**Product**
- A commercial floor scrubbing robot that sweeps, scrubs and takes up the dirty water in one pass.

**Who needs it and why**
- Shops, clinics and offices that clean hard floors every day with few staff.
- Sold and repaired by dealers: 2,000 a year.

**Cleaning**
- Carries 15 litres of clean water and holds 15 litres of dirty water.
- Scrubs a path of at least 350 mm, sweeps at least 450 mm, and leaves no wet edge.
- Catches at least 2 litres of solids from the dirty water.

**Driving**
- Travels at 1 m/s.
- Climbs and parks on a 1 in 12 ramp with 15 litres aboard.
- Crosses 10 mm door sills.
- Drives along a 700 mm aisle.

**Size and mass**
- At most 700 mm long and 750 mm high when stored.
- At most 85 kg dry.

**Power**
- 5 hours of daily cleaning on one charge; recharged within 4 hours.
- Must mate with the existing dock: two sprung contacts 64 mm apart, 390 mm above the floor; infrared beacon at 342 mm; 29.2 V, 15 A.

**Handling and service**
- Can be pulled by hand when dead. The handle takes 200 N, the filling lid 50 N.
- Operators change all worn cleaning parts without tools.
- Dealers reach the battery and electronics with one cover off.

**Safety and environment**
- Stops when touched anywhere round its base.
- Doesn't drive down stairs.
- Emergency stop within reach.
- Works indoors, wet with dilute detergent underneath.
- IEC 60335-2-117.

## Design

**1. What the floor asks of the drive**

I plan on 76 kg dry, so 91 kg with one load of water and 108 kg with both tanks full.
- Ramp: 91 × 9.81 × 0.083 = 74 N.
- Sill: a 64 mm caster meeting a 10 mm edge needs 1.06 times its load as push.

Two 24 V hub motors on 172 mm tyres give 2 × 7 / 0.086 = 163 N rated and 419 N peak. At 133 rpm they run 1.2 m/s. Their spring-applied brakes hold 2 × 8 / 0.086 = 186 N. The alternative is an inline geared motor at each wheel. Between the wheel's arm and the squeegee lift only 78 mm is free on each side, too little for one of this torque.

**2. Wheels and tools in 641 mm**

From the front come side brushes, casters, rollers, drive wheels and squeegee, so nothing rolls over the dried strip. One central caster would spare the wheel springs, but at the centre of mass (estimated at y = 18) its support is only 121 mm wide on each side, against 159 mm with two. I take two casters.

**3. Four wheels that must all touch**

Each drive wheel hangs on an 80 mm arm under a spring that stands over the axle. Wire 5, outside 36 and 9 coils give 70,000 × 5⁴ / (8 × 31³ × 9) = 20.4 N/mm. Free length is 92, fitted 82, so it presses with 204 N when level. The wheel moves 9.9 up and 6.2 down between the ends of a slot, and the spring still presses at full droop. Rubber buffers meet after 7 mm.

**4. A deck that scrubs and sweeps**

A 400 mm disc brush needs 400 mm of length; casters and tyres leave about 220. Two 200 mm discs would fit but push grit ahead. Two counter-rotating rollers, 76 in diameter and 400 long, lift it into a tray behind them.

One 150 W motor drives both. Belts of 16 to 48 teeth bring 2,400 rpm down to 800, and a pair of equal gears reverses the rear roller. Torque is 0.6 × 3 = 1.8 N m, shared. A second motor would need a second driver. Dowels and the motor's pilot rim fix all centres, so belts and gears need no setting. A 2.5 kg steel block balances the motor, so that the rollers press evenly.

**5. Tools that lie on the floor, then rise**

Deck and squeegee each hang on two parallel 90 mm links. A single hinge of that length would tilt the deck by 19 degrees in a 30 mm lift. The 400 N actuator's pin runs in a 38 mm slot: the tool rests by its own weight, sinks 8 as bristles wear, and rides 30 up. The deck weighs an estimated 8.4 kg, or 82 N.

The squeegee's rear blade reaches 247 mm each side of centre, beyond the rollers' 206. Its carrier has open slots, so a snagged squeegee pulls off.

**6. Water that moves from front to rear**

The tanks stand one behind the other under one lid. Stacked, the lower one could not be rinsed by hand. As 15 litres pass from front to rear, the centre of mass moves 15 / 91 × 204 = 34 mm, which moves each spring by 2.2 mm of the 7 before its buffers meet.

Dirty water rises through a 32 mm hose into a lift-out strainer. Air leaves through a float valve and a 53 cm² sponge to a 200 W blower. An overflow pipe carries spilt water to the floor.

**7. Power and leads on the dry side**

The dock's 29.2 V suits eight lithium iron phosphate cells: 25.6 V × 50 Ah = 1,280 Wh in 11.5 kg. Lead-acid of that capacity weighs about 30 kg and would break the mass limit.

Electronics stand outside the frame's uprights, away from the tanks. The stop button drops the contactor and a motor relay; the brakes then fall in. A pull knob releases them by cable for towing. The rear cover's leads meet the frame in one self-aligning plug.

**8. Seeing and feeling**

A lidar looks out of a slot at the waist, and two depth cameras look ahead, the upper one 45 degrees down and the lower one 45 degrees up. Four drop sensors look under the skirt, the front pair at the floor 48 mm ahead of the bumper. A ribbon switch runs round the base behind the bumper.

**Making, at 2,000 a year**
- Outer covers: PC-ABS, 3 mm, injection moulded; bosses and laps come with the shape.
- Tanks: HDPE, 4 mm, rotationally moulded, as they are closed boxes.
- Chassis and its brackets: S235, laser cut, bent, welded, powder coated. Upper frame: galvanised sheet, screwed.
- Deck and squeegee metal: stainless steel or aluminium, except the coated steel balance block. The roller hood is an extrusion, the squeegee body a die casting.
- Gears, tray, strainer, brush hubs: moulded plastics.
- Bought: motors, actuators, casters, rollers, belts, bearings, hinges, battery, blower, pump, valves, sensors, computer.

**Assembly**
1. Weld and coat the chassis; hang actuators, deck and squeegee carrier.
2. Fit wheel arms, brush motors and casters, then base cover, bumper and skirt.
3. Add uprights, rear panel and shelf with blower and pump.
4. Lower in the tanks and pipes; add top frame, cap, handle and lid.
5. Slide on the bulkhead with the front covers.
6. Fit battery and electronics; close the rear shell with four screws.
7. Fit squeegee, rollers, door, tray and side brushes.

**Check against the brief**
- Clean water: met as drawn, 15.1 litres when filled by hose; with the sensor 5 mm lower it would stop at 14.8. By hand, 15.3 to the overflow. Dirty water: met as drawn, about 17.1 litres at the sensor, of which 2 litres of solids leave 15.1. Rotational moulding commonly strays by 1% each way, which could leave 14.7 and 14.6, so the first tanks are to be measured and the moulds corrected. A tank 30 mm lower would hold about 15.0, and less once the strainer holds solids, which take their own volume. The clean tank is as tall, as one frame holds both down; its overflow hole sets its level.
- Scrubbing 400 mm: met. Sweeping: met, about 505 mm where the tilted side brushes touch the floor. No wet edge: blades overlap the path; turns to be tested.
- Solids: met, 191 × 79 × 161 mm = 2.4 litres below the strainer's notch.
- 1 m/s: met by the motors.
- Ramp: met, 74 N against 163 N driving and 186 N parked.
- Sill: missed from a standstill. With the clean tank full the casters carry about 425 N and need 450 N of push, but the tyres slip at about 250 N; a standing start needs casters of about 145 mm, and more room for them to swivel. With a run-up, to be tested: the controller meets sills at 0.5 m/s, 11 J for a 4 J lift.
- Aisle: met, about 580 mm over unbent tufts. A full turn on the spot sweeps 1.04 m, so it must back out.
- Length 641 and height 707: met. Mass 76 kg: an estimate, to be weighed.
- Run time: not shown. 1,280 × 0.9 / 230 = 5.0 h leaves no margin on an estimated draw, which is to be measured. Aged to 80%, the battery lasts 4.0 h; 5 h would then need 63 Ah. At the pump's full 0.6 l/min the water lasts only 25 minutes.
- Recharge: 50 / 15 = 3.3 h plus the final taper; to be tested.
- Dock: positions met, with plates at ±32 mm and 390 high and the receiver at 342. The plates lie 66 mm inside the bumper's rear, so the contacts' reach is to be tested.
- Handle: 200 × 0.383 / 2 = 38 N m per hinge against 40, met by the hinges for a central pull; missed at a corner, where one hinge takes all 77 N m. Each must hold 1.5 times that, 115. Its leaf, 18 wide and 5 thick, would bend first, at 115,000 / (18 × 5² / 6) = 1,533 N/mm², so leaf, bolt, their seat on the upright's thin flange and the handle's hollow arms have to be worked out anew. The outer of its two screws in the handle's plastic then bears 200 × 355 / 44 = 1.6 kN, to be tested. Pulling when dead: the knob holds both brakes off; the effort is to be tested.
- Lid: met by the hinges for a single push. A push at the tab's edge loads them unequally, so each must take all 50 × 0.324 = 16.2 N m: 1 by its friction and 15.2 by its stop, against 16. Its leaf is weakest at the inner screw's hole: 8.8 wide and 3 thick there, it bears 50 × 302 / (8.8 × 3² / 6) = 1,144 N/mm², where the hardened steel yields at about 1,300. Fatigue at the hole's edge is still to be calculated. At 2 thick it would bend, at 2,574. The outer of its two screws in the lid's plastic bears 50 × 302 / 34 = 0.44 kN, to be tested.
- Changes without tools: met for rollers, blades and side brushes. Each side brush comes off with its hub when a hand knob under it is undone, 36 mm above the floor; a plain screw would need a key. Missed for the squeegee's end seals: they rub on the floor but are glued in, and must become push-in pieces.
- Dealer access: met, once the drain hose is pulled off.
- Touch: met at the bumper, 87 to 107 mm high; missed below it, where a toe meets the bare skirt or, at the rear, the squeegee. Bumper and switch must reach down toward the skirt's hem at 48, and the squeegee needs a switch of its own. Its corner rollers lie 2.9 mm inside the bumper and the blades' wing nuts 4.5 mm, both beyond its 2.6 mm of travel. The rollers' spare 0.3 mm is less than skirt and chassis can stray, so those tolerances must be added up. With the base 4 mm smaller all round, the rollers would stand 1 mm proud.
- Stairs: to be tested. From beam to caster is 181 mm; stopping from 1 m/s needs 2.8 m/s², about all the tyres' grip. With 0.1 s to react, even 0.8 m/s needs 3.2 m/s², so the controller holds it to 0.5 where the camera can't see: 0.5² / (2 × 0.131) = 0.95 m/s².
- Emergency stop: met, at the rear, 590 mm high. IEC 60335-2-117: to be tested.
- Wet underneath: to be tested. Hub motors, roller motor, actuators, the side brushes' motors and the drop sensors are IP65.

Other trade-offs: the springs have no damper, and rated pull squats the rear by 5.6 mm, so the controller ramps its speed. Peaks of both wheels, rollers and blower add up to 63 A against a 50 A fuse, so the controller keeps them apart.

The model below doesn't have the stronger handle hinges, larger casters, lower touch sensing and push-in end seals yet. They hold up its release, and so does the test at stairs.

design.py (build123d, millimetres) builds the pieces and their assembly, and ends with product, the parts list, where each made piece names the folder of its shop programs. Its other words: bodies: what moves as one, the first standing still; joins: how the copies of a body hold; joints: a tree, each at 0 in the pose drawn; stops: copies that meet at the end of a range; loops: pins that close a linkage; couples: gears, screws, belts and cables; rolls: how it runs on the floor; springs: their two ends; cables: drawn only; order: each copy with the way it comes from, and how far; show: about six seconds of the product at work; along: threaded on before the wire is fixed; limbs: a latch, tab or flap that bends as part of its piece; carries: the load of its use; yearly: how many are made in a year; spec: the ratings, loads, sizes and flows of such a product; drives: what moves each axis. Part 1 of 5:

FILE: design.py
"""Commercial floor scrubbing robot: two rollers, two side brushes, rear squeegee, twin 15 litre tanks.

The robot faces -y. Covers and frame panels share the robot's origin (on the floor, on the centre line);
pieces that repeat stand on their own axis.
"""

from functools import cache
from math import acos, atan2, copysign, cos, degrees, pi, radians, sin, sqrt, tan

from build123d import *


UP, DOWN, RIGHT, LEFT, AFT, FORE = (0, 0, 1), (0, 0, -1), (1, 0, 0), (-1, 0, 0), (0, 1, 0), (0, -1, 0)
SIDES = (-1, 1)
FRONT, REAR = -1, 1

# ---------------------------------------------------------------- covers
WALL, ROOT = 3, 1.5  # ROOT: the radius of inside corners between walls
NOTCH_DRAFT = 3  # at a notch in a moulded wall the core shuts on the cavity
BASE_HALF, BASE_FRONT, BASE_REAR, BASE_R, BASE_LEAN = 261.5, -305, 326, 56, 2.2  # at the skirt's hem; the bumper stands 3 outside the squeegee's corner rollers
SKIRT_Z, SKIRT_TOP, SKIRT_LEDGE = 48, 103, 8
SKIRT_ARCH_Z, SKIRT_END_Y, SIDE_ARCH_Y = 84, 227, (-147, 72)  # arches for the squeegee, and for the roller door and the tray
BUMPER_Z, BUMPER_H, BUMPER_OUT, BUMPER_FOOT = 97, 20, 6.5, 4
RIBBON_H, RIBBON_T, RIBBON_END_X, BUMPER_LIP = 8, 2, -90, 2.3  # the switch runs all round the skirt, behind the bumper's crest
BASE_Z, BASE_TOP = SKIRT_TOP + BUMPER_FOOT, 206
BROW_Y, BROW_SLOPE = -255, 5.7  # the base's top falls toward the front from here
NECK_NOSE, NECK_HALF, NECK_REAR, NECK_TOP = (55, -210), 206, 250, 234
NECK_SHOULDER_Y = -100
NOTCH_HALF, NOTCH_FLARE = 48, 54
BODY_Z, BODY_HALF, BODY_FRONT, BODY_REAR, LEAN = 237, 251.2, -290, 270, 2.5  # half width at the seam of front and rear covers
SEAM_Y = -80  # the rear shell alone uncovers battery, fuses and electronics
BODY_R = {FRONT: 50, REAR: 22}
BODY_FLOOR, BODY_TOP, FLANK_DRAFT, LEDGE_DRAFT = 235.8, 662.2, 0.6, 0.55
SEAM_Z, SEAM_GAP, LAP, LIP, TONGUE = (338, 558), 0.8, 5, 1.4, 1.7
HOOD_PROUD, HOOD_Z, HOOD_HALF = 23, (560.5, 583, 612, 621), (73, 47)
DISPLAY_Z, DISPLAY_W, DISPLAY_H, DISPLAY_BACK = 464.5, 223, 125, 12
DISPLAY_BAR_X, DISPLAY_BAR_BEND, DISPLAY_BAR_HOLE, DISPLAY_HOLE_U = 80, 75, 10, 50
EYE_Z, EYE_D, EYE_BOARD_Y, EYE_SCREW_X = 362, 15, -274, 13
SONAR_X, SONAR_Z, SONAR_FLANK_Y, SONAR_PITCH, SONAR_D = 162.5, 302, -208, 21, 17.5
BEZEL, BEZEL_SLEEVE = (52, 27), (44, 22)
GUARD_W, GUARD_H, GUARD_Z, GUARD_Y, GUARD_RIB = 84, 82, 280, -300, (28.5, 46)
WINDOW, CAMERA_BACK, CAMERA_FOOT, CAMERA_BOSS, CAMERA_HOLE_X = (85, 15), 27, 28, (84, 3), 22.5
LIDAR_Y, LIDAR_D, LIDAR_TOP = -245, 58, 285
CAP_HALF, CAP_FRONT, CAP_REAR, CAP_R, CAP_DRAFT = 209, -247, 236, (40, 14), 1.5
CAP_Z, RIM_Z, ISLAND_Z, GROOVE_Z, RECESS_Z = 679, 702, 705.5, 685, 694
BAND_Z, BAND_INSET, BAND_FLANGE = 655, 1, 9
HANDLE_HALF, HANDLE_FRONT, HANDLE_R, HANDLE_W, HANDLE_END, HANDLE_GAP = 194, -178, 72, 32, 193, 2.5
HANDLE_AXIS, HANDLE_SWING, LOCK_TRAVEL = (205, 695.5), 120, 3.8
LID_HALF, LID_FRONT, LID_REAR, LID_TOP = 129, -108, 208, 706.5
LID_AXIS, LID_HINGE_X, LID_SWING = (216, 700.5), 80, 100
HATCH_HALF, HATCH_FRONT, HATCH_REAR = 122, -87.5, 200
TAB_HALF, TAB_DEPTH, TAB_FOOT_Z, WELL_REAR = 45, 22, 697.5, -94
LATCH_HALF, LATCH_BARB, LATCH_SWING = 20, 0.5, 4

# ---------------------------------------------------------------- frame
PLATE, SHEET, THIN, WELD_LAND = 3, 2, 1.5, 5
CHASSIS_Z, CHASSIS_HALF, CHASSIS_FRONT, CHASSIS_REAR = 186, 244, -280, 306  # underside
CHASSIS_TOP = CHASSIS_Z + PLATE
UPRIGHT_X, UPRIGHT_FOOT, UPRIGHT_FLANGE, WAIST_Z = 178, (-85, 228), 24, 246
BULKHEAD_Y, BULKHEAD_TOP, FRAME_REAR = -256, 652, 232
SHELF_Z, SHELF_Y = 356, (-250, 225)  # top face
TOP_FRAME_Z, TOP_FRAME_Y = 676, (-238, 231)  # top face
HANGER_AT, HANGER_WEB = {FRONT: (146, -280), REAR: (205, 295)}, 13
DROP_WINDOW, DROP_DIP = {FRONT: (26, 60), REAR: (20, 88)}, 30  # inward of its hanger's screw, and height; the beams pass under the skirt's hem, and meet the floor 48 ahead of the bumper and 96 behind it
BATTERY, BATTERY_Y, BATTERY_Z, RAIL_HALF = (330, 148, 112), 24, 237, 150
PANEL_TOP, PANEL_FOOT = 346, (108, 152)

# ---------------------------------------------------------------- running gear
CASTER_X, CASTER_Y, CASTER_D, CASTER_TRAIL, CASTER_H = 90, -205, 64, 28, 88
BRIDGE_T, BRIDGE_W, BRIDGE_TAIL = 5, 52, 75  # BRIDGE_TAIL: how far its feet reach behind the casters
CASTER_TURN = {-1: -112, 1: -80}
BRUSH_X, BRUSH_Y, BRUSH_R, BRUSH_TUFTS, BRUSH_MOTOR_Z = 218, -212, 68, 12, 64
BRUSH_TILT, BRUSH_HEADING = 7, 30  # each dips toward a point so far inward of straight ahead
WHEEL_D, WHEEL_W, TRACK, AXLE_Y, AXLE_D, AXLE_FLATS = 172, 50, 420, 160, 20, 16
ARM_X, ARM_T, ARM_H, ARM_LENGTH, ARM_TAIL, ARM_SWING = 146, 4, 37, 80, 35, (-7, 4.5)  # ARM_SWING: from full bump to full droop
CLAMP, CLAMP_HOLE_Y, CLAMP_SQUEEZE, AXLE_GROOVE = (44, 68, 26), 25, 0.3, AXLE_D + 0.2
SPRING_WIRE, SPRING_D, SPRING_COILS, SPRING_FREE, BUFFER_FLANGE, BUFFER_H = 5, 36, 9, 92, 3, 40.5  # the robot floats on its springs, level with both tanks half full; they still press at full droop

# ---------------------------------------------------------------- lifts
LIFT, LINK_L, LINK_W, LINK_R, LINK_Z = 30, 90, 60, 10, (107, 143)
FORK, PIN_D, PIN_HOLE, BUSH_D = 63, 7.95, 8.2, 10  # FORK: between each pair of cheeks
DECK_PIVOT_Y, SQUEEGEE_PIVOT_Y, ROD_OFFSET, ROD_Z, ACTUATOR_L, EYE_W = -105, 182, 28, 142, 160, 20
SINK = 8  # at work each rod runs so much further down its slot: the tool lies on the floor by its own weight, free to sink by this and to rise by the whole lift

# ---------------------------------------------------------------- roller deck
DECK_Y, ROLLER_D, ROLLER_PITCH, ROLLER_X, DECK_CLEAR = -57, 76, 80, (-206, 194), 12  # the metal stays 4 off the floor when the bristles are worn by SINK
HOOD_X, HOOD_WIDE, HOOD_TOP, PORT, GALLERY_Z = (-208, 200), 84, 88, (76, 81), 79.5
HOOD_REAR, DEFLECTOR = 125, ((50, 85), (122, 58))  # the ceiling slopes down into the tray
JET_COUNT, JET_PITCH, INLET_X = 8, 48, 66
GEAR_MODULE, GEAR_TEETH, GEAR_W, GEAR_X, MOTOR_GEAR_GAP = 1.5, 38, 8, 206.5, 1
BELT_PITCH, BELT_W, BELT_X, PULLEY_TEETH, MOTOR_Z = 3, 9, 216.5, (16, 48), 119.8  # centres 82.6, for belts 264 long
BEARING, HOUSING_D, HOUSING_FLANGE, HOUSING_PCD, HOUSING_LIP = (12, 28, 8), 34, (52, 5), 43, 22
SHAFT_HEX, SHAFT_X, SHAFT_END_D, SHAFT_FLAT, SHAFT_FLAT_X = 17, (166, 180, 184, 199.8, 233), 7.98, 3, 205
DRIVE_GUARD_X, DRIVE_TOP = 237.5, 154
WEIGHT, WEIGHT_X = (100, 80, 40), -156  # balances motor and gearing, so that the rollers press evenly from end to end
TRAY_Y, TRAY_Z, TRAY_WALL, TRAY_TAB, TRAY_KEEL_Y = (81, 121.5), (19, 53), 2.2, 36, 113.5  # it passes under the skirt's arch with the deck raised too
MAGNET_D, MAGNET_H, MAGNET_FLOOR = 13, 4.5, 1.8  # a counterbored pot magnet of 15 N

# ---------------------------------------------------------------- squeegee
SQUEEGEE_Y, SQUEEGEE_R, SQUEEGEE_ARC, SQUEEGEE_W, SQUEEGEE_Z = 294, 1300, 10.8, 36, (18, 36)  # raised, it clears the tyres at full droop
BLADE_T, BLADE_H, STRIP_H, STRIP_EDGE, BOLT_Z, BOLT_ANGLES = 3, 34, 14, 0.3, 27, (-9.9, -6, -1.8, 1.8, 6, 9.9)
KNOB_ANGLE, CARRIER_Z, CARRIER_REAR, CORNER_D, SPIGOT_TOP = 3.1, 40, 14, 40, 60
TRAIL_AT, TRAIL_D, TRAIL_LEAD = (72, 228), 25, 12  # swivel castors beside the cheeks
BLADE_FLEX = 2  # the blades bend until the trail wheels reach the floor

# ---------------------------------------------------------------- tanks and air path
TANK_HALF, TANK_Z, TANK_WALL, TANK_R, TANK_NECK_Z = 176, (360, 673), 4, 16, 684
CLEAN_Y, RECOVERY_Y = (-189, -3), (3, 214)
FILLER_Y, FILLER_D, FILLER_NECK_D = -52, 52, 76
OVERFLOW, OVERFLOW_D, OVERFLOW_Z, OVERFLOW_LEVEL = (-95, -72), 20, (170, 678), 629
SPILL_HALF, SPILL_Y, SPILL_T = 128, (-99, 206.5), 2
MOUTH_HALF, MOUTH_Y, MOUTH_R, MOUTH_LAND = 100, (35, 181), 12, 18
PIPE_D, PIPE_WALL, PIPE_X, PIPE_Y, GROMMET_D = 32, 2, 71, 152, 40
FITTING_D, DRAIN_D, PAD, PAD_X = 14, 25, (14, 160, 6), (-160, 0, 160)  # a third of each foam pad is squeezed out
AIR_PIPE_Z, INLET_PIPE_Z = (336.5, 666), (322, 670)
BELL_D, BELL_Z, BELL_REACH, BELL_TOP, FLOAT_H, FLOAT_RISE = 54, 645, 84, 678, 14, 30  # so wide a gap that the draught doesn't lift the float
BELL_FLOOR, SLEEVE_D, SOCKET_D, SOCKET_L = 2, PIPE_D + 4.4, PIPE_D - 0.1, 20.5
SPONGE_Z, SPONGE_W, SPONGE_BORE = (658, 668), BELL_D - 3.6, SLEEVE_D - 1.4  # 53 cm2 of foam: the air crosses it at 2 m/s
STRAINER_HALF, STRAINER_Y, STRAINER_Z, LEVEL_Z = MOUTH_HALF - 0.6, (MOUTH_Y[0] + 0.6, 122), 500, (382, 624, 620)  # clean tank empty, dirty full, clean full
WATER_OUT, WATER_IN, DRAIN, DRAIN_Z = (-136, -100), (136, -100), (132, 128), 310
PUMP_AT, VALVES_AT = (-105, -175), ((45, -164, 0), (136, -160, 90))  # to the deck, and from the fill port

# ---------------------------------------------------------------- electrics
BOARD, BOARD_AT, BOARD_HOLES, STANDOFF_H, POST_H = (180, 130), (70, 440), ((-84, 0, 84), (-59, 59)), 10, 8
SOCKETS = {  # the middle of each socket on the controller board
    "key": (-73, 55), "supply": (-59, 55), "left brush": (-39, 55), "right brush": (-21, 55), "deck lift": (15, 55), "squeegee lift": (35, 55), "pump": (51, 55), "valve": (61, 55), "contactor": (71, 55),
    "sonar 3": (-71, -56), "sonar 1": (-57, -56), "sonar 2": (-43, -56), "sonar 4": (-29, -56), "drop 1": (-13, -56), "drop 2": (11, -56), "level 1": (23, -56), "level 2": (35, -56),
    "ribbon": (45, -56), "reed": (55, -56), "light": (67, -56), "computer": (-79, -28), "drive bus": (79, 0), "stop": (79, -28),
    "drop 3": (-1, -40), "drop 4": (13, -40), "level 3": (27, -40), "rear sensors": (61, -26), "fill valve": (80, 35), "dock relay": (80, 19),
}
COMPUTER, COMPUTER_AT = (130, 100, 40), (20, 300)
REAR_FITTINGS = {"Stop button": (0, 590), "Key switch": (-70, 590), "Charge socket": (0, 456), "Dock receiver": (0, 342)}  # in the rear shell
PANEL_FITTINGS = {"Water filter": (-158, 300), "Fill port": (100, 270), "Release body": (-58, 268)}  # in the rear panel; their noses pass through the shell
NOSE_L, NOSE_HOLE, SPOUT_D, RELEASE_TRAVEL, LOOM_AT, CLIP_Z, REAR_SONAR = 38, 30, 32, 12, (72, 318), 590, (88, 390)
FITTING_HOLE, DOCK_X, DOCK_Z, DOCK_PLATE, SPEAKER_Z = 22.4, 32, 390, (40, 60), 515


def slope(angle):
    return tan(radians(angle))


def front_y(z):
    return BODY_FRONT + (z - BODY_Z) * slope(LEAN)


def rear_y(z):
    return BODY_REAR - (z - BODY_Z) * slope(LEAN)


def at(x, y, z, way=UP):
    """A place whose z axis points the given way."""
    return Location(Plane((x, y, z), x_dir=AFT if abs(way[0]) > 0.7 else RIGHT, z_dir=way))


def on_front(x, z):
    return at(x, front_y(z), z, (0, -1, slope(LEAN)))


def on_rear(x, z):
    return at(x, rear_y(z), z, (0, 1, slope(LEAN)))


def on_flank(side, y, z):
    normal = Vector(side, -slope(FLANK_DRAFT), slope(LEAN))
    x = side * (BODY_HALF + (y - SEAM_Y) * slope(FLANK_DRAFT) - (z - BODY_Z) * slope(LEAN))
    return Location(Plane((x, y, z), x_dir=Vector(UP).cross(normal), z_dir=normal))


def sunk(places, depth):
    return [place * Pos(0, 0, -depth) for place in places]


def behind(places, grip):
    """The places of the nuts for screws that pass through so much."""
    return [place * Pos(0, 0, -grip) * Rot(180, 0, 0) for place in places]


# Depth cameras: z points the way that their cover leaves its mould, and the camera looks 45 degrees off it.
CAMERA_SEATS = [at(0, front_y(HOOD_Z[0]) - (HOOD_Z[1] - HOOD_Z[0]) / 2, (HOOD_Z[0] + HOOD_Z[1]) / 2, FORE), at(0, -288, 196.5)]
CAMERAS = [seat * Rot(45, 0, 0) for seat in CAMERA_SEATS]
SONARS = [on_front(s * SONAR_X, SONAR_Z) for s in SIDES] + [on_flank(s, SONAR_FLANK_Y, SONAR_Z) for s in SIDES]
SONARS += [on_rear(s * REAR_SONAR[0], REAR_SONAR[1]) for s in SIDES]
DISPLAY = on_front(0, DISPLAY_Z)
BAR_ENDS = [(DISPLAY * Pos(0, s * DISPLAY_BAR_BEND, -DISPLAY_BACK)).position for s in SIDES]
HANDLE_X = HANDLE_HALF - HANDLE_W / 2

BELT_SCREWS = [at(s * x, BULKHEAD_Y + SHEET, z, AFT) for s in SIDES for x, z in ((160, 262), (166, 326))]
SHELL_SCREWS = [at(s * 164, BULKHEAD_Y + SHEET, z, AFT) for s in SIDES for z in (378, 543)]
UPPER_SCREWS = [at(s * x, BULKHEAD_Y + SHEET, z, AFT) for s in SIDES for x, z in ((164, 580), (115, 638))]
REAR_SCREWS = [at(s * 193, FRAME_REAR + WALL, z, AFT) for s in SIDES for z in (388, 574)]
BASE_SCREWS = [at(s * x, y, CHASSIS_Z, DOWN) for s in SIDES for x, y in ((195, -262), (228, 254))]
SKIRT_SCREWS = [at(s * x, y, SKIRT_TOP - WALL, DOWN) for x, y in HANGER_AT.values() for s in SIDES]
CAP_SCREWS = [at(s * 189, y, TOP_FRAME_Z + WALL) for s in SIDES for y in (-70, 40, 150)]
GUARD_SCREWS = [at(s * 15, front_y(GUARD_Z + 12) + WALL + 1, GUARD_Z + 12, AFT) for s in SIDES]
EYE_SCREWS = [at(s * EYE_SCREW_X, EYE_BOARD_Y + 1.6, EYE_Z, AFT) for s in SIDES]
BAR_SCREWS = [at(x * DISPLAY_BAR_X, end.Y + THIN, end.Z + s * DISPLAY_BAR_HOLE, AFT) for x in SIDES for s, end in zip(SIDES, BAR_ENDS)]
DISPLAY_SCREWS = [DISPLAY * at(x * DISPLAY_BAR_X, s * DISPLAY_HOLE_U, -DISPLAY_BACK - THIN, DOWN) for x in SIDES for s in SIDES]
BRACKET_SCREWS = [at(s * CAMERA_BOSS[0], CAMERA_BOSS[1], -CAMERA_FOOT - THIN, DOWN) for s in SIDES]
CAMERA_SCREWS = [Rot(45, 0, 0) * at(s * CAMERA_HOLE_X, 0, -CAMERA_BACK - THIN, DOWN) for s in SIDES]
SPEAKER_SCREWS = [at(s * 31, rear_y(SPEAKER_Z) - 14, SPEAKER_Z, FORE) for s in SIDES]
DOCK_SCREWS = [on_rear(x * DOCK_X, DOCK_Z) * Pos(0, s * 22, SHEET) for s in SIDES for x in SIDES]  # the lower two carry the leads
DOCK_SLEEVE, DOCK_LUG_T = (7, WALL + 0.1, 1), 0.8  # the sleeve is longer than the shell is thick, so that only metal is clamped
LOOM_PLACE = at(LOOM_AT[0], FRAME_REAR + SHEET, LOOM_AT[1], AFT)
LOOM_HOLES, LOOM_EAR = [(s * 28, 0) for s in SIDES], (18, 21)
SOCKET_SCREWS = [LOOM_PLACE * Pos(x, y, 3) for x, y in LOOM_HOLES]
PLUG_SCREWS = [LOOM_PLACE * at(x, y, LOOM_EAR[0], DOWN) for x, y in LOOM_HOLES]
HOSE_CLIP = on_rear(DRAIN[0], CLIP_Z)
CLIP_SCREWS = [HOSE_CLIP * Pos(s * 6, 0, 3) for s in SIDES]
HANDLE_SCREWS = [at(s * HANDLE_X, HANDLE_AXIS[0] - y, HANDLE_AXIS[1] - 6.5, DOWN) for s in SIDES for y in (28, 72)]
HINGE_HOLES = [(s * 11, y) for s in SIDES for y in (-12, 16)]  # the outer pair lies over the upright
HANDLE_HINGE_SCREWS = [at(copysign(HANDLE_X, x) + x, HANDLE_AXIS[0] + y, TOP_FRAME_Z - PLATE - SHEET, DOWN) for x, y in HINGE_HOLES]
LID_LEAF_HOLES, LID_HINGE_HOLES = (22, 56), [(s * 17, y) for s in SIDES for y in (-2, 10)]
LID_SCREWS = [at(s * LID_HINGE_X, LID_AXIS[0] - y, TAB_FOOT_Z - 3, DOWN) for s in SIDES for y in LID_LEAF_HOLES]
LID_HINGE_SCREWS = [at(s * LID_HINGE_X + x, LID_AXIS[0] + y, RECESS_Z + 2.5) for s in SIDES for x, y in LID_HINGE_HOLES]  # through the cap into the top frame
TAB_SCREWS = [at(s * 30, LID_FRONT + TAB_DEPTH + 5.5, TAB_FOOT_Z - 2, DOWN) for s in SIDES]
HANDLE_MAGNET = at(HANDLE_X, -20, GROOVE_Z + 1.5)
REED_OFFSET = 8  # the magnet's pole faces one of the switch's blades, not the gap between them

# Frame screws
FOOT_SCREWS = [at(s * (UPRIGHT_X - 12), y, CHASSIS_TOP + SHEET) for s in SIDES for y in (-65, 25, 115, 205)]
PANEL_FOOT_SCREWS = [at(s * sum(PANEL_FOOT) / 2, FRAME_REAR - 14, CHASSIS_TOP + SHEET) for s in SIDES]
PANEL_SCREWS = [at(s * 192, FRAME_REAR + SHEET, z, AFT) for s in SIDES for z in (262, 334)]
BATTERY_PLACE = at(UPRIGHT_X + SHEET, BATTERY_Y, BATTERY_Z + BATTERY[2] / 2, RIGHT)
BATTERY_HOLES = [(s * (BATTERY[1] / 2 + 11), v) for s in SIDES for v in (-38, 26)]
BATTERY_SCREWS = [BATTERY_PLACE * Pos(x, y, PLATE) for x, y in BATTERY_HOLES]
SHELF_SCREWS = [at(s * (UPRIGHT_X + SHEET), y, SHELF_Z - 17, (s, 0, 0)) for s in SIDES for y in (-220, -100, 195)]
BULKHEAD_SCREWS = [at(s * (UPRIGHT_X + 14), BULKHEAD_Y + 2 * SHEET, z, AFT) for s in SIDES for z in (362, 515, 600)]
FRAME_SCREWS = [at(s * 189, y, TOP_FRAME_Z) for s in SIDES for y in (-190, 100)]
LIDAR_BRACKET_SCREWS = [at(s * 14, LIDAR_Y + 50, SHELF_Z) for s in SIDES]
LIDAR_SCREWS = [at(x * 17, LIDAR_Y + y * 17, LIDAR_TOP + SHEET) for x in SIDES for y in SIDES]
HANGERS = [Pos(p.position.X, p.position.Y) * Rot(0, 0, 180 * (p.position.Y > 0)) for p in SKIRT_SCREWS]
DROP_SENSORS = {end: at(0, y, z, (0, -1, -slope(DROP_DIP))) for end, (y, z) in DROP_WINDOW.items()}
DROP_HOLES = (-6, -18)
DROP_SCREWS = [at(HANGER_WEB + PLATE, 0, z, RIGHT) for z in DROP_HOLES]
DROP_PLACES = [place * DROP_SENSORS[end] * Rot(0, 0, turn) for place, end, turn in zip(HANGERS, (FRONT, FRONT, REAR, REAR), (0, 180, 0, 0))]

# All electrics stand on the dry side of the uprights, on standoffs: controller and computer on the left, switchgear on the right.
BOARD_PLACE = at(-UPRIGHT_X - STANDOFF_H, *BOARD_AT, LEFT)
BOARD_SCREWS = [BOARD_PLACE * Pos(x, y, 1.6) for x in BOARD_HOLES[0] for y in BOARD_HOLES[1]]
COMPUTER_PLACE, EAR_T = at(-UPRIGHT_X - POST_H, *COMPUTER_AT, LEFT), 2
COMPUTER_HOLES = [(x * (COMPUTER[0] / 2 + 6), y * 36) for x in SIDES for y in SIDES]
COMPUTER_SCREWS = [COMPUTER_PLACE * Pos(x, y, EAR_T) for x, y in COMPUTER_HOLES]
SWITCHGEAR = {name: at(UPRIGHT_X + POST_H, y, z, RIGHT) for name, y, z in (("Main fuse", -36, 440), ("Contactor", 18, 440), ("Power block", 82, 440), ("Dock relay", 184, 440), ("Roller driver", 10, 557), ("Bus hub", 150, 557))}
GEAR_HOLES = [(0, s * 30) for s in SIDES]
GEAR_SCREWS = [place * Pos(x, y, EAR_T) for place in SWITCHGEAR.values() for x, y in GEAR_HOLES]
POSTS = sunk(COMPUTER_SCREWS + GEAR_SCREWS, POST_H + EAR_T)

# Pump, valves, blower and the inlet pipe's clamp hang under the shelf. Each has its tapped holes.
VALVES = [Pos(x, y, SHELF_Z - SHEET) * Rot(0, 0, turn) for x, y, turn in VALVES_AT]
COLLAR_HOLES = [(0, s * 30) for s in SIDES]
PUMP_HOLES, VALVE_HOLES = [(s * 30, 0) for s in SIDES], [(s * 9, 0) for s in SIDES]
BLOWER_HOLES = [(42 * cos(radians(a)), 42 * sin(radians(a))) for a in (30, 150, 270)]
BLOWER_GASKET_D, BLOWER_GASKET_T, BLOWER_GASKET_BORE, EXHAUST = 102, 3, PIPE_D - 1, (-36, -46)
BLOWER_Z = SHELF_Z - SHEET - BLOWER_GASKET_T + 0.5
BLOWER = Pos(-PIPE_X, PIPE_Y, BLOWER_Z)
PUMP_SCREWS = [at(x + u, y + v, SHELF_Z) for (x, y), holes in ((PUMP_AT, PUMP_HOLES), ((PIPE_X, PIPE_Y), COLLAR_HOLES)) for u, v in holes] + [valve * Pos(u, v, SHEET) for valve in VALVES for u, v in VALVE_HOLES]
BLOWER_SCREWS = [at(u - PIPE_X, v + PIPE_Y, SHELF_Z) for u, v in BLOWER_HOLES]

# Lifts: each link falls by half the lift from the chassis to its tool.
LINK_REACH = sqrt(LINK_L**2 - (LIFT / 2) ** 2)
LINK_SLOPE = degrees(atan2(LIFT / 2, LINK_REACH))
LIFTS = (DECK_PIVOT_Y, SQUEEGEE_PIVOT_Y)
FRAME_PIVOTS = [(y - LINK_REACH, z + LIFT / 2) for y in LIFTS for z in LINK_Z]
TOOL_PIVOTS = [(y, z) for y in LIFTS for z in LINK_Z]
ROD_PIVOTS = [(y + ROD_OFFSET, ROD_Z) for y in LIFTS]
CASE_PIVOTS = [(y, z + ACTUATOR_L) for y, z in ROD_PIVOTS]
LINKS = [Pos(0, y, z) * Rot(-LINK_SLOPE, 0, 0) * Rot(0, 180 * (k % 2), 0) for k, (y, z) in enumerate(FRAME_PIVOTS)]
CHEEK = FORK / 2 + PLATE
CHEEKS = [Pos(s * (FORK + PLATE) / 2, 0) for s in SIDES]
PIN_GROOVE, PIN_L, CLIP_GROOVE = 2 * CHEEK + 0.8, 2 * CHEEK + 3.5, (7, 0.95)

# Wheel arms
AXLE_Z = WHEEL_D / 2
ARM_FLOOR = AXLE_Z + AXLE_FLATS / 2
ARM_PIVOT, ARM_RISE = (AXLE_Y + ARM_LENGTH, ARM_FLOOR + 18), ARM_H - 18
STOP_PIN, STOP_SLOT_W = (ARM_TAIL, 5), 8.6  # from the pivot; it swings clear of the sides of a slot in the arm, whose ends stop it both ways
DROOP_PIN = (ARM_PIVOT[0] + STOP_PIN[0], ARM_PIVOT[1] + STOP_PIN[1])
ARMS = [Pos(s * ARM_X, *ARM_PIVOT) for s in SIDES]
WHEELS = [at(s * TRACK / 2, AXLE_Y, AXLE_Z, (s, 0, 0)) for s in SIDES]
CLAMP_SCREWS = [at(s * ARM_X, AXLE_Y + y * CLAMP_HOLE_Y, ARM_FLOOR + ARM_T) for s in SIDES for y in SIDES]
SPRING_Z = (ARM_FLOOR + ARM_T + BUFFER_FLANGE, CHASSIS_Z - BUFFER_FLANGE)
PINS = [at(-CHEEK, y, z, LEFT) for y, z in FRAME_PIVOTS + TOOL_PIVOTS + ROD_PIVOTS + CASE_PIVOTS]
PINS += [at(s * (ARM_X - CHEEK), y, z, (-s, 0, 0)) for s in SIDES for y, z in (ARM_PIVOT, DROOP_PIN)]
BUSHES = [at(s * LINK_W / 2, y, z, (s, 0, 0)) for pair in zip(FRAME_PIVOTS, TOOL_PIVOTS) for y, z in pair for s in SIDES]
BUSHES += [at(x * ARM_X + s * LINK_W / 2, *ARM_PIVOT, (s, 0, 0)) for x in SIDES for s in SIDES]

# Casters and side brushes
CASTERS = [Pos(s * CASTER_X, CASTER_Y) * Rot(0, 0, CASTER_TURN[s]) for s in SIDES]
CASTER_WHEELS = [place * at(0, CASTER_TRAIL, CASTER_D / 2, RIGHT) for place in CASTERS]
BRUSH_CORNERS = [Pos(s * BRUSH_X, BRUSH_Y) * Rot(0, 0, 90 - BRUSH_HEADING * s) for s in SIDES]
BRUSH_LEAN = Pos(0, 0, BRUSH_R * sin(radians(BRUSH_TILT))) * Rot(0, -BRUSH_TILT, 0)
BRUSHES = [corner * BRUSH_LEAN for corner in BRUSH_CORNERS]
BRUSH_HOLES = [(x * 11, y * 11) for x in SIDES for y in SIDES]
BRUSH_MOTOR_SCREWS = [at(x, y, BRUSH_MOTOR_Z, DOWN) for x, y in BRUSH_HOLES]
HUB_Z, HUB_D, HUB_FLANGE_D, HUB_HEX, HUB_SOCKET_Z = (40, 54.5), 44, 58, 7, 43.5
RING_SCREWS = [Rot(0, 0, a) * at((HUB_D + HUB_FLANGE_D) / 4, 0, HUB_Z[1]) for a in (15, 135, 255)]

# Roller deck: its pieces have their origin under the middle of the deck.
DECK = Pos(0, DECK_Y)
GEAR_CENTRES = GEAR_MODULE * GEAR_TEETH
ROLLER_AXES = [at(HOOD_X[1], s * ROLLER_PITCH / 2, ROLLER_D / 2, RIGHT) for s in SIDES]
MOTOR_AXIS, COUNTER_AXIS = (at(HOOD_X[1], s * GEAR_CENTRES / 2, MOTOR_Z, RIGHT) for s in SIDES)
SHAFTS = [*ROLLER_AXES, COUNTER_AXIS]
HOUSING_HOLES = [(HOUSING_PCD / 2 * cos(radians(a)), HOUSING_PCD / 2 * sin(radians(a))) for a in (90, 210, 330)]
DOWEL_HOLES = (3.98, 4.02)  # in housing and plate
HOUSING_DOWELS = [(s * HOUSING_PCD / 2, 0) for s in SIDES]  # a round dowel and a diamond pin fix the centres of belts and gears; nothing is set by hand
DOWELS = [axis * Pos(x, y, PLATE) for axis in SHAFTS for x, y in HOUSING_DOWELS]
MOTOR_HOLES = [(x * 13.75, y * 13.75) for x in SIDES for y in SIDES]
HOUSING_SCREWS = [axis * Pos(x, y, PLATE) for axis in SHAFTS for x, y in HOUSING_HOLES]
MOTOR_SCREWS = [MOTOR_AXIS * Pos(x, y, PLATE) for x, y in MOTOR_HOLES]
PORT_SCREWS = [at(HOOD_X[1] + PLATE, s * PORT[0], PORT[1], RIGHT) for s in SIDES]
GALLERY_SCREW = at(HOOD_X[1] + PLATE, 0, GALLERY_Z, RIGHT)
GALLERY_PLUG = at(HOOD_X[0] + 0.5, 0, GALLERY_Z, LEFT)
PORT_DEPTH = 15
DOOR_KNOBS = [at(HOOD_X[0] - PLATE, s * PORT[0], PORT[1], LEFT) for s in SIDES]
STUB_SCREWS = [at(HOOD_X[0] - PLATE, s * ROLLER_PITCH / 2, ROLLER_D / 2, LEFT) for s in SIDES]
STUB_COLLAR, STUB_D, JOURNAL_D = (16, 4), 11.96, 12.01  # a roller slips off its stub with its bearing; the turning shafts are k5
GUARD_EAR_Z = 110
DRIVE_GUARD_SCREWS = [at(HOOD_X[1] + PLATE + 2.5, s * 76, GUARD_EAR_Z, RIGHT) for s in SIDES]
SADDLE_SCREWS = [at(x * 14, y * 16, HOOD_TOP + PLATE) for x in SIDES for y in SIDES]
WEIGHT_SCREWS = [at(WEIGHT_X + s * 35, 16 * s, HOOD_TOP + WEIGHT[2]) for s in SIDES]
HOOD_NUTS = sunk(SADDLE_SCREWS, PLATE) + sunk(WEIGHT_SCREWS, WEIGHT[2])
TRAY_X = (HOOD_X[0] + 1, HOOD_X[1] - MAGNET_H - 0.5)
TRAY_MAGNET = at(HOOD_X[1] - MAGNET_H, sum(TRAY_Y) / 2, TRAY_Z[1] - 10, RIGHT)
JETS = [at(sum(ROLLER_X) / 2 + JET_PITCH * (k - (JET_COUNT - 1) / 2), 0, GALLERY_Z - 6.5, DOWN) for k in range(JET_COUNT)]
JET_D = 1.5

LEVEL_SENSORS = [at(0, CLEAN_Y[0], LEVEL_Z[0], FORE), at(-130, RECOVERY_Y[1], LEVEL_Z[1], AFT), at(0, CLEAN_Y[0], LEVEL_Z[2], FORE)]
OVERFLOW_PORTS = [at(*OVERFLOW, TANK_Z[0], DOWN), at(*OVERFLOW, TANK_Z[1])]

# Squeegee: its pieces have their origin under the middle of its arc.
SQUEEGEE = Pos(0, SQUEEGEE_Y)


def on_arc(angle, out, z, way=UP):
    return Pos(0, -SQUEEGEE_R) * Rot(0, 0, -angle) * at(0, SQUEEGEE_R + out, z, way)


BLADE_R = {FRONT: SQUEEGEE_R - SQUEEGEE_W / 2 - BLADE_T, REAR: SQUEEGEE_R + SQUEEGEE_W / 2}  # inner faces
STRIP_R = {FRONT: BLADE_R[FRONT] - THIN, REAR: BLADE_R[REAR] + BLADE_T}
BLADE_STACK = SQUEEGEE_W + 2 * (BLADE_T + THIN)
BLADE_BOLTS = [on_arc(a, -BLADE_STACK / 2, BOLT_Z, FORE) for a in BOLT_ANGLES]
BLADE_NOTCH, BLADE_NOTCH_ANGLES = (6, 6), range(-9, 10, 2)
END_SEAL_T = 8
END_SEALS = [on_arc(s * 10.3, 0, 0, RIGHT) * Pos(0, 0, -END_SEAL_T / 2) for s in SIDES]
SQUEEGEE_KNOBS = [on_arc(s * KNOB_ANGLE, 0, CARRIER_Z + PLATE) for s in SIDES]
CORNER_ROLLERS = [on_arc(s * SQUEEGEE_ARC, 0, SQUEEGEE_Z[1] + 1) for s in SIDES]
SQUEEGEE_THREAD = 11
TRAILS = [Pos(s * TRAIL_AT[0], TRAIL_AT[1]) for s in SIDES]
TRAIL_AXLE = at(0, TRAIL_LEAD, TRAIL_D / 2 + BLADE_FLEX, RIGHT)
TRAIL_WHEELS = [place * TRAIL_AXLE for place in TRAILS]


# ================================================================ features that many pieces share
def block(x, y, z):
    """A box between two values on each axis."""
    (x0, x1), (y0, y1), (z0, z1) = sorted(x), sorted(y), sorted(z)
    return Solid.make_box(x1 - x0, y1 - y0, z1 - z0, Plane((x0, y0, z0)))


def across(half):
    return (-half, half)


ALL = across(900)


def rod(d, z0, z1, place=Location(), d1=None):
    """A cylinder, or a cone that ends at d1, along the z axis of a place."""
    plane = Plane(place * at(0, 0, z0, UP if z1 > z0 else DOWN))
    return Solid.make_cylinder(d / 2, abs(z1 - z0), plane) if d1 is None else Solid.make_cone(d / 2, d1 / 2, abs(z1 - z0), plane)


def cut(*solids):
    if solids:
        add(list(solids), mode=Mode.SUBTRACT)


def drill(places, d, depth=12, start=0):
    """Holes that run into the work from each place."""
    cut(*[rod(d, -start, -depth, place) for place in places])


def pilots(places, screw, depth):
    """Cored holes for thread-forming screws."""
    cut(*[rod(PILOT[screw], 0, -depth, place, PILOT[screw] - 2 * depth * slope(0.55)) for place in places])


def sharp_edges(solid, inside):
    """The edges at which two faces of a solid meet in a sharp inside, or outside, corner."""
    normals = {}
    for face in solid.faces():
        for edge in face.edges():
            normals.setdefault(edge, []).append(face.normal_at(edge @ 0.5))
    sharp = [(edge, pair[0] - pair[-1]) for edge, pair in normals.items() if pair[0].get_angle(pair[-1]) > 30]
    return [edge for edge, aside in sharp if solid.is_inside(edge @ 0.5 + aside * 0.05) == inside]


def bosses(places, d, length, within):
    """Drafted screw bosses from each place to the wall, trimmed to a solid that ends inside that wall."""
    add([rod(d, 0, -length, place, d + 2 * length * slope(0.75)) & within for place in places])


def plan(half, front, rear, r_front, r_rear, z=0):
    """A rectangle about the centre line, with rounded front and rear corners."""
    with BuildSketch(Plane.XY.offset(z)) as outline:
        with Locations((0, (front + rear) / 2)):
            Rectangle(2 * half, rear - front)
        fillet(outline.vertices().group_by(Axis.Y)[0], r_front)
        fillet(outline.vertices().group_by(Axis.Y)[-1], r_rear)
    return outline.sketch


def shape(points, plane=Plane.XY):
    """A polygon; a third number rounds that corner."""
    with BuildSketch(plane) as outline:
        area = sum(a[0] * b[1] - b[0] * a[1] for a, b in zip(points, [*points[1:], points[0]]))
        Polygon(*[p[:2] for p in points[:: 1 if area > 0 else -1]], align=None)
        for u, v, r in (p for p in points if len(p) > 2):
            fillet(outline.vertices().sort_by_distance((u, v, 0))[0], r)
    return outline.sketch


def panel(u, v, r, plane=Plane.XY):
    """A rounded rectangle between two values on each axis of a plane."""
    return shape([(u[0], v[0], r), (u[1], v[0], r), (u[1], v[1], r), (u[0], v[1], r)], plane)


def slot(size, place):
    with BuildSketch(Plane(place)) as outline:
        SlotOverall(*size)
    return outline.sketch


def prism(sketch, amount, way=UP, draft=0, edge=0):
    """A sketch drawn out one way, narrowing by the draft, with its far edge rounded."""
    with BuildPart() as solid:
        face = sketch.face() if sketch.face().normal_at().dot(Vector(way)) > 0 else -sketch.face()
        extrude(face, amount=amount, dir=way, taper=draft)
        if edge:
            fillet(solid.faces().sort_by(Axis((0, 0, 0), way))[-1].edges(), edge)
    return solid.part.solid()


def tub(half, front, rear, r_front, r_rear, z0, z1, draft, inset=0, edge=0):
    """A drafted block on a rounded rectangle at z0, which narrows toward z1."""
    outline = plan(half - inset, front + inset, rear - inset, r_front - inset, r_rear - inset, z0)
    return prism(outline, abs(z1 - z0), UP if z1 > z0 else DOWN, draft, edge)


def faceted(faces, inset=0, stock=None):
    """What lies behind all the given planes (point, outward normal)."""
    with BuildPart() as solid:
        add(stock or block(ALL, ALL, ALL))
        for point, normal in faces:
            normal = Vector(normal).normalized()
            split(bisect_by=Plane(Vector(point) - normal * inset, z_dir=normal), keep=Keep.BOTTOM)
    return solid.part.solid()


def side_plane(x):
    """Sketches on it are drawn in y and z."""
    return Plane.YZ.offset(x)


def face_plane(y):
    """Sketches on it are drawn in x and z."""
    return Plane.XZ.offset(-y)


def folded(points, t, plane, span):
    """A strip bent through points of a plane, its thickness to their left; inner radius t. span: along the plane's normal."""
    line = [Vector(*p) for p in points]
    ways = [(b - a).normalized() for a, b in zip(line, line[1:])]
    lefts = [Vector(-w.Y, w.X) for w in ways]
    near, far = [points[0]], [tuple(line[0] + lefts[0] * t)[:2]]
    for p, w0, w1, n0, n1 in zip(line[1:], ways, ways[1:], lefts, lefts[1:]):
        q, turns_left = p + (n0 + n1) * (t / (1 + n0.dot(n1))), w0.cross(w1).Z > 0
        near.append((p.X, p.Y, 2 * t if turns_left else t))
        far.append((q.X, q.Y, t if turns_left else 2 * t))
    outline = [*near, points[-1], tuple(line[-1] + lefts[-1] * t)[:2], *far[::-1]]
    return prism(shape(outline, plane.offset(span[0])), span[1] - span[0], plane.z_dir)


def flange(start, end, out, toward, t, height):
    """A square flange on the edge from start to end of the sheet's outer face; it stands 2 t beyond the edge, and height over that face."""
    start, edge = Vector(start), Vector(end) - Vector(start)
    plane = Plane(start, x_dir=out, z_dir=Vector(out).cross(Vector(toward)))
    return folded([(-t, 0), (2 * t, 0), (2 * t, height)], t, plane, sorted((0, edge.dot(plane.z_dir))))


CLEAR = {3: 3.4, 4: 4.5, 5: 5.5, 6: 6.6, 8: 9}
CLINCH = {4: (5.4, 7.9, 2), 5: (6.4, 8.7, 2), 6: (8.7, 11, 4)}  # shank, body, height
STANDOFF_D = {3: 4.2, 4: 7.1}
PILOT = {2.9: 2.3, 3.5: 2.8, 4.2: 3.3}


# ================================================================ base
def base_block(z0, z1, inset=0):
    return tub(BASE_HALF, BASE_FRONT, BASE_REAR, BASE_R, BASE_R, z0, z1, BASE_LEAN, inset + (z0 - SKIRT_Z) * slope(BASE_LEAN))


def base_plan(z, inset):
    inset += (z - SKIRT_Z) * slope(BASE_LEAN)
    return plan(BASE_HALF - inset, BASE_FRONT + inset, BASE_REAR - inset, BASE_R - inset, BASE_R - inset, z)


def neck_plan(z, inset):
    corners = [(*NECK_NOSE, 12), (NECK_HALF, NECK_SHOULDER_Y, 20), (NECK_HALF, NECK_REAR, 20)]
    with BuildSketch(Plane.XY.offset(z)) as outline:
        add(shape(corners + [(-x, y, r) for x, y, r in corners[::-1]]))
        if inset:
            offset(amount=-inset)
    return outline.sketch


@cache
def base_form(inset):
    """The base cover's outside, or a surface so far inside it."""
    flare = [(tuple((CAMERAS[1] * Pos(s * NOTCH_HALF, 0, 0)).position), (s, sin(pi / 4) * slope(NOTCH_FLARE), -sin(pi / 4) * slope(NOTCH_FLARE))) for s in SIDES]
    with BuildPart() as form:
        add(faceted([((0, BROW_Y, BASE_TOP), (0, -slope(BROW_SLOPE), 1))], inset, base_block(BASE_Z - inset, BASE_TOP - inset, inset)))
        fillet([e for e in form.edges() if e.bounding_box().min.Z > CHASSIS_Z and abs(e.center().Y - BROW_Y) > 1], 4 - inset)
        cut(faceted([(CAMERAS[1].position, (0, 1, -1)), *flare], -inset))  # notch for the lower depth camera
        add(prism(neck_plan(BASE_TOP - 2 * WALL, inset), NECK_TOP - BASE_TOP + 2 * WALL + inset, UP, 1.5))
        fillet([e for e in sharp_edges(form.part, inside=True) if e.center().Y > BROW_Y], ROOT + inset)
    return form.part.solid()


def camera_seat(k, within):
    """Window and bosses for a depth camera."""
    feet = sunk([CAMERA_SEATS[k] * place for place in BRACKET_SCREWS], THIN)
    bosses(feet, 7, 36, within)
    pilots(feet, 3.5, (12.5, 30)[k])
    cut(camera_window(k))


def camera_window(k):
    return prism(slot(WINDOW, CAMERAS[k] * Pos(0, 0, -WALL - 1)), WALL + 2, Plane(CAMERAS[k]).z_dir)


def make_base_cover():
    with BuildPart() as cover:
        add(base_form(0))
        cut(base_form(WALL))
        camera_seat(1, base_form(WALL / 2))
        feet = sunk(BASE_SCREWS, PLATE)
        bosses(feet, 8.4, 20, base_form(WALL / 2))
        pilots(feet, 4.2, 13.5)
    return cover.part


def skirt_arches():
    spans = ((SKIRT_END_Y, 400, ALL), (*SIDE_ARCH_Y, (-300, 0)))
    return [prism(shape([(y0 - 6, SKIRT_Z - 2), (y0, SKIRT_ARCH_Z, 10), (y1, SKIRT_ARCH_Z, 10), (y1 + 6, SKIRT_Z - 2)], side_plane(x[0])), x[1] - x[0], RIGHT) for y0, y1, x in spans]


RIBBON_LEAD = at(RIBBON_END_X, BASE_REAR - (BUMPER_Z - SKIRT_Z) * slope(BASE_LEAN), BUMPER_Z - 1, AFT)


def skirt_moulding():
    with BuildPart() as skirt:
        add(base_block(SKIRT_Z, SKIRT_TOP))
        cut(base_block(SKIRT_Z - 1, SKIRT_TOP - WALL, WALL), skirt_opening(SKIRT_TOP + 1))
        cut(*skirt_arches())
        drill(SKIRT_SCREWS, CLEAR[5])
    return skirt.part


def make_skirt():
    with BuildPart() as skirt:
        add(skirt_moulding())
        drill([RIBBON_LEAD], 4, WALL + 1, -1)
    return skirt.part


def skirt_opening(top):
    """The inside of the skirt's ledge, with a lug for each hanger."""
    with BuildPart() as opening:
        add(prism(base_plan(SKIRT_TOP, SKIRT_LEDGE).moved(Pos(0, 0, -2 * WALL)), top - SKIRT_TOP + 2 * WALL))
        for x, y, _ in (place.position for place in SKIRT_SCREWS):
            cut(prism(panel((x - 12, x + 12), (y - 10, y + 40) if y > 0 else (y - 40, y + 10), 8), 200))
    return opening.part

def make_bumper():
    """It hangs from its foot between skirt and base cover. Its crest stands 0.6 off the ribbon switch, which takes every touch."""
    low, high = BUMPER_Z - BUMPER_H / 2, BUMPER_Z + BUMPER_H / 2
    path = base_plan(low, 0).wire()
    with BuildPart() as bumper:
        with BuildSketch(Plane.XZ.moved(Pos(path.bounding_box().max.X, 0, 0))):
            with BuildLine():
                ThreePointArc((BUMPER_LIP + 0.9, low), (BUMPER_OUT, BUMPER_Z), (2, high))
                Polyline((2, high), (-4.2, BASE_Z), (-4.2, BASE_Z + 4), (-7, BASE_Z + 4), (-7, SKIRT_TOP), (BUMPER_LIP - 0.3, SKIRT_TOP), (BUMPER_LIP + 0.1, low), (BUMPER_LIP + 0.9, low))
            make_face()
        sweep(path=path)
    return bumper.part


# ================================================================ body
@cache
def hull(end, inset, flank=0):
    """The front or rear half of the body, or a surface so far inside it, and further at the flanks. It runs a little past the seam."""
    faces = [((0, BODY_FRONT if end == FRONT else BODY_REAR, BODY_Z), (0, end, slope(LEAN))), ((0, SEAM_Y, BODY_TOP), (0, end * slope(LEDGE_DRAFT), 1)), ((0, SEAM_Y, BODY_FLOOR), (0, end * slope(LEDGE_DRAFT), -1))]
    faces += [((s * (BODY_HALF - flank), SEAM_Y, BODY_Z), (s, end * slope(FLANK_DRAFT), slope(LEAN))) for s in SIDES]
    with BuildPart() as half:
        add(faceted(faces, inset, block(ALL, (SEAM_Y - end * (10 + inset), end * 400), ALL)))
        fillet([e for e in half.edges() if (e.center().Y - SEAM_Y) * end > 100 and e.bounding_box().size.Z > 100], BODY_R[end] - inset)
        for z, r in ((BODY_TOP, 4), (BODY_FLOOR, 6)):
            fillet([e for e in half.edges() if (e.center().Y - SEAM_Y) * end > 0 and abs(e.center().Z - z) < 10], r - inset)
    return half.part.solid()


@cache
def hood(inset):
    """The brow that carries the upper depth camera."""
    (low, nose, crown, high), (wide, narrow) = HOOD_Z, HOOD_HALF
    a, b = Vector(wide, front_y(low), low), Vector(narrow, front_y(nose) - HOOD_PROUD, nose)
    cheek = (b - a).cross(Vector(-6, front_y(high) - a.Y, high - low)) * -1
    faces = [(b, (0, -1, slope(LEAN))), (a, (0, -1, -1)), ((0, front_y(high), high), (0, crown - high, HOOD_PROUD))]
    faces += [((s * a.X, a.Y, a.Z), (s * cheek.X, cheek.Y, cheek.Z)) for s in SIDES]
    with BuildPart() as brow:
        add(faceted(faces, inset, block(ALL, (-400, a.Y + 9 + inset), ALL)))
        fillet([e for e in brow.edges() if e.center().Y < a.Y + 5 and e.center().Z > nose + 5], 9 - inset)
    return brow.part.solid()


@cache
def front_form(inset):
    with BuildPart() as form:
        add([hull(FRONT, inset), hood(inset) & block(ALL, ALL, (SEAM_Z[1] + 1, BODY_TOP - 7))])
        wall = Plane(on_front(0, SEAM_Z[1]))
        roots = [e for e in form.edges() if abs(wall.to_local_coords(e @ 0.5).Z + inset) < 0.01 and HOOD_Z[1] < (e @ 0.5).Z < HOOD_Z[3] + 1 and abs((e @ 0.5).X) < 90]
        fillet(roots, 5 + inset)
    return form.part.solid()


def front_cover(low, high, form=None):
    """The front wall between two seams: a lip below, a tongue above, and a lip over the rear shell's tongue."""
    form = form or (lambda inset: hull(FRONT, inset))
    gap = SEAM_GAP / 2
    add(form(0) & block(ALL, (-400, SEAM_Y - gap), (low + gap if low else 0, high + LAP if high else 900)))
    cut(form(WALL))
    cut(hull(FRONT, LIP) & block(ALL, (SEAM_Y - LAP - 1, SEAM_Y + 20), ALL))
    if low:
        cut(hull(FRONT, LIP) & block(ALL, ALL, (0, low + LAP + gap)))
    if high:
        cut(block(ALL, ALL, (high - gap, 900)) - hull(FRONT, TONGUE))


def cover_bosses(screws):
    ends = sunk(screws, SHEET)
    bosses(ends, 8.4, 36, hull(FRONT, WALL / 2))
    for end in ends:
        pilots([end], 4.2, end.position.Y - front_y(end.position.Z) - WALL + 0.5)


def waist_opening():
    return prism(neck_plan(BODY_FLOOR - 1, WALL), 10)


def lidar_opening():
    return prism(panel(across(LIDAR_D / 2 + 2), (LIDAR_Y - LIDAR_D / 2 - 2, -150), LIDAR_D / 2 + 1, Plane.XY.offset(BODY_FLOOR)), 10)


def cap_opening():
    """Its sides draw toward the seam, as the flanks do."""
    half = CAP_HALF - 0.7
    corners = [(half, CAP_FRONT, CAP_R[0]), (half + (CAP_REAR - SEAM_Y) * slope(LEDGE_DRAFT), SEAM_Y), (half, CAP_REAR, CAP_R[1])]
    return prism(shape(corners + [(-p[0], *p[1:]) for p in corners[::-1]], Plane.XY.offset(BODY_TOP - 8)), 10)


def sonar_window(k):
    point, way = SONARS[k].position, Vector((FORE, FORE, LEFT, RIGHT, AFT, AFT)[k])
    return prism(slot(BEZEL_SLEEVE, at(*(point - way * 6), tuple(way))), 90 if way.X else 10, way)


def make_lower_belt():
    with BuildPart() as belt:
        front_cover(None, SEAM_Z[0])
        cut(waist_opening(), lidar_opening())
        cut(*[sonar_window(k) for k in range(4)])
        cover_bosses(BELT_SCREWS)
        bosses(GUARD_SCREWS, 10, 4, hull(FRONT, WALL / 2))
        drill(GUARD_SCREWS, 3.8)
    return belt.part


def make_front_shell():
    with BuildPart() as shell:
        front_cover(*SEAM_Z)
        cut(prism(panel(across(DISPLAY_W / 2 + 0.3), (DISPLAY_Z - DISPLAY_H / 2 - 0.4, DISPLAY_Z + DISPLAY_H / 2 + 0.3), 1.5, face_plane(BULKHEAD_Y)), 50, FORE))
        drill([at(0, BULKHEAD_Y, EYE_Z, AFT)], EYE_D + 0.3, 50)
        cover_bosses(SHELL_SCREWS)
        for ends, d, depth in ((sunk(BAR_SCREWS, THIN), 3.5, 9.2), (sunk(EYE_SCREWS, 1.6), 2.9, 8.4)):
            bosses(ends, 2 * d, 14, hull(FRONT, WALL / 2))
            pilots(ends, d, depth)
    return shell.part


def make_upper_belt():
    with BuildPart() as belt:
        front_cover(SEAM_Z[1], None, front_form)
        cut(cap_opening())
        camera_seat(0, hull(FRONT, WALL / 2))
        cover_bosses(UPPER_SCREWS)
    return belt.part


def rear_wells(wall):
    """The screw wells of the rear shell, or their outside."""
    with BuildPart() as well:
        turned([(0, -wall), (6 + wall, -wall, 1.2 + wall), (7 + wall, 40), (0, 40)])
    return [place * well.part.solid() for place in REAR_SCREWS]


def make_rear_shell():
    with BuildPart() as shell:
        add(hull(REAR, 0) & block(ALL, (SEAM_Y + SEAM_GAP / 2, 400), ALL))
        add(hull(FRONT, TONGUE) & block(ALL, (SEAM_Y - LAP, SEAM_Y + 1), ALL))
        cut(hull(REAR, WALL, 0.5), waist_opening(), cap_opening())  # thicker flanks, for the melt's long way
        add([well & hull(REAR, WALL / 2) for well in rear_wells(WALL)])
        fillet([e for e in sharp_edges(shell.part, inside=True) if e.center().Y > FRAME_REAR], ROOT)
        cut(*rear_wells(0))
        drill(REAR_SCREWS, CLEAR[5], WALL + 1)
        drill([at(x, BODY_REAR, z, AFT) for x, z in REAR_FITTINGS.values()], FITTING_HOLE, 25)
        drill([at(x, BODY_REAR, z, AFT) for x, z in PANEL_FITTINGS.values()], NOSE_HOLE, 25)
        drill([at(DRAIN[0], BODY_REAR, DRAIN_Z, AFT)], SPOUT_D + 5, 25)
        drill([at(*place.position, AFT) for place in sunk(DOCK_SCREWS, SHEET + WALL / 2)], DOCK_SLEEVE[0] + 0.5, 5, -5)
        drill([at(*place.position, AFT) for place in sunk(CLIP_SCREWS, 3 + WALL / 2)], CLEAR[4], 5, -5)
        cut(sonar_window(4), sonar_window(5))
        for x, z, length, count in ((EXHAUST[0] - PIPE_X, BLOWER_Z + EXHAUST[1], 44, 7), (0, SPEAKER_Z, 36, 5), (-135, 540, 70, 6), (135, 540, 70, 6)):  # exhaust, speaker, cooling air
            cut(*[prism(slot((length, 3.5), at(x, BODY_REAR, z + 8 * (k - (count - 1) / 2), AFT)), 25, FORE) for k in range(count)])
        ends = sunk(SPEAKER_SCREWS, 2) + sunk(PLUG_SCREWS, LOOM_EAR[1] - LOOM_EAR[0])
        bosses(ends, 7, 14, hull(REAR, WALL / 2))
        pilots(ends, 3.5, 9)
    return shell.part


@cache
def guard_form(inset):
    outline = panel(across(GUARD_W / 2 - inset), (GUARD_Z - GUARD_H / 2 + inset, GUARD_Z + GUARD_H / 2 - inset), 14 - inset, face_plane(front_y(GUARD_Z) + 3))
    return prism(outline, front_y(GUARD_Z) + 3 - GUARD_Y - inset, FORE, 4, 4 - inset)
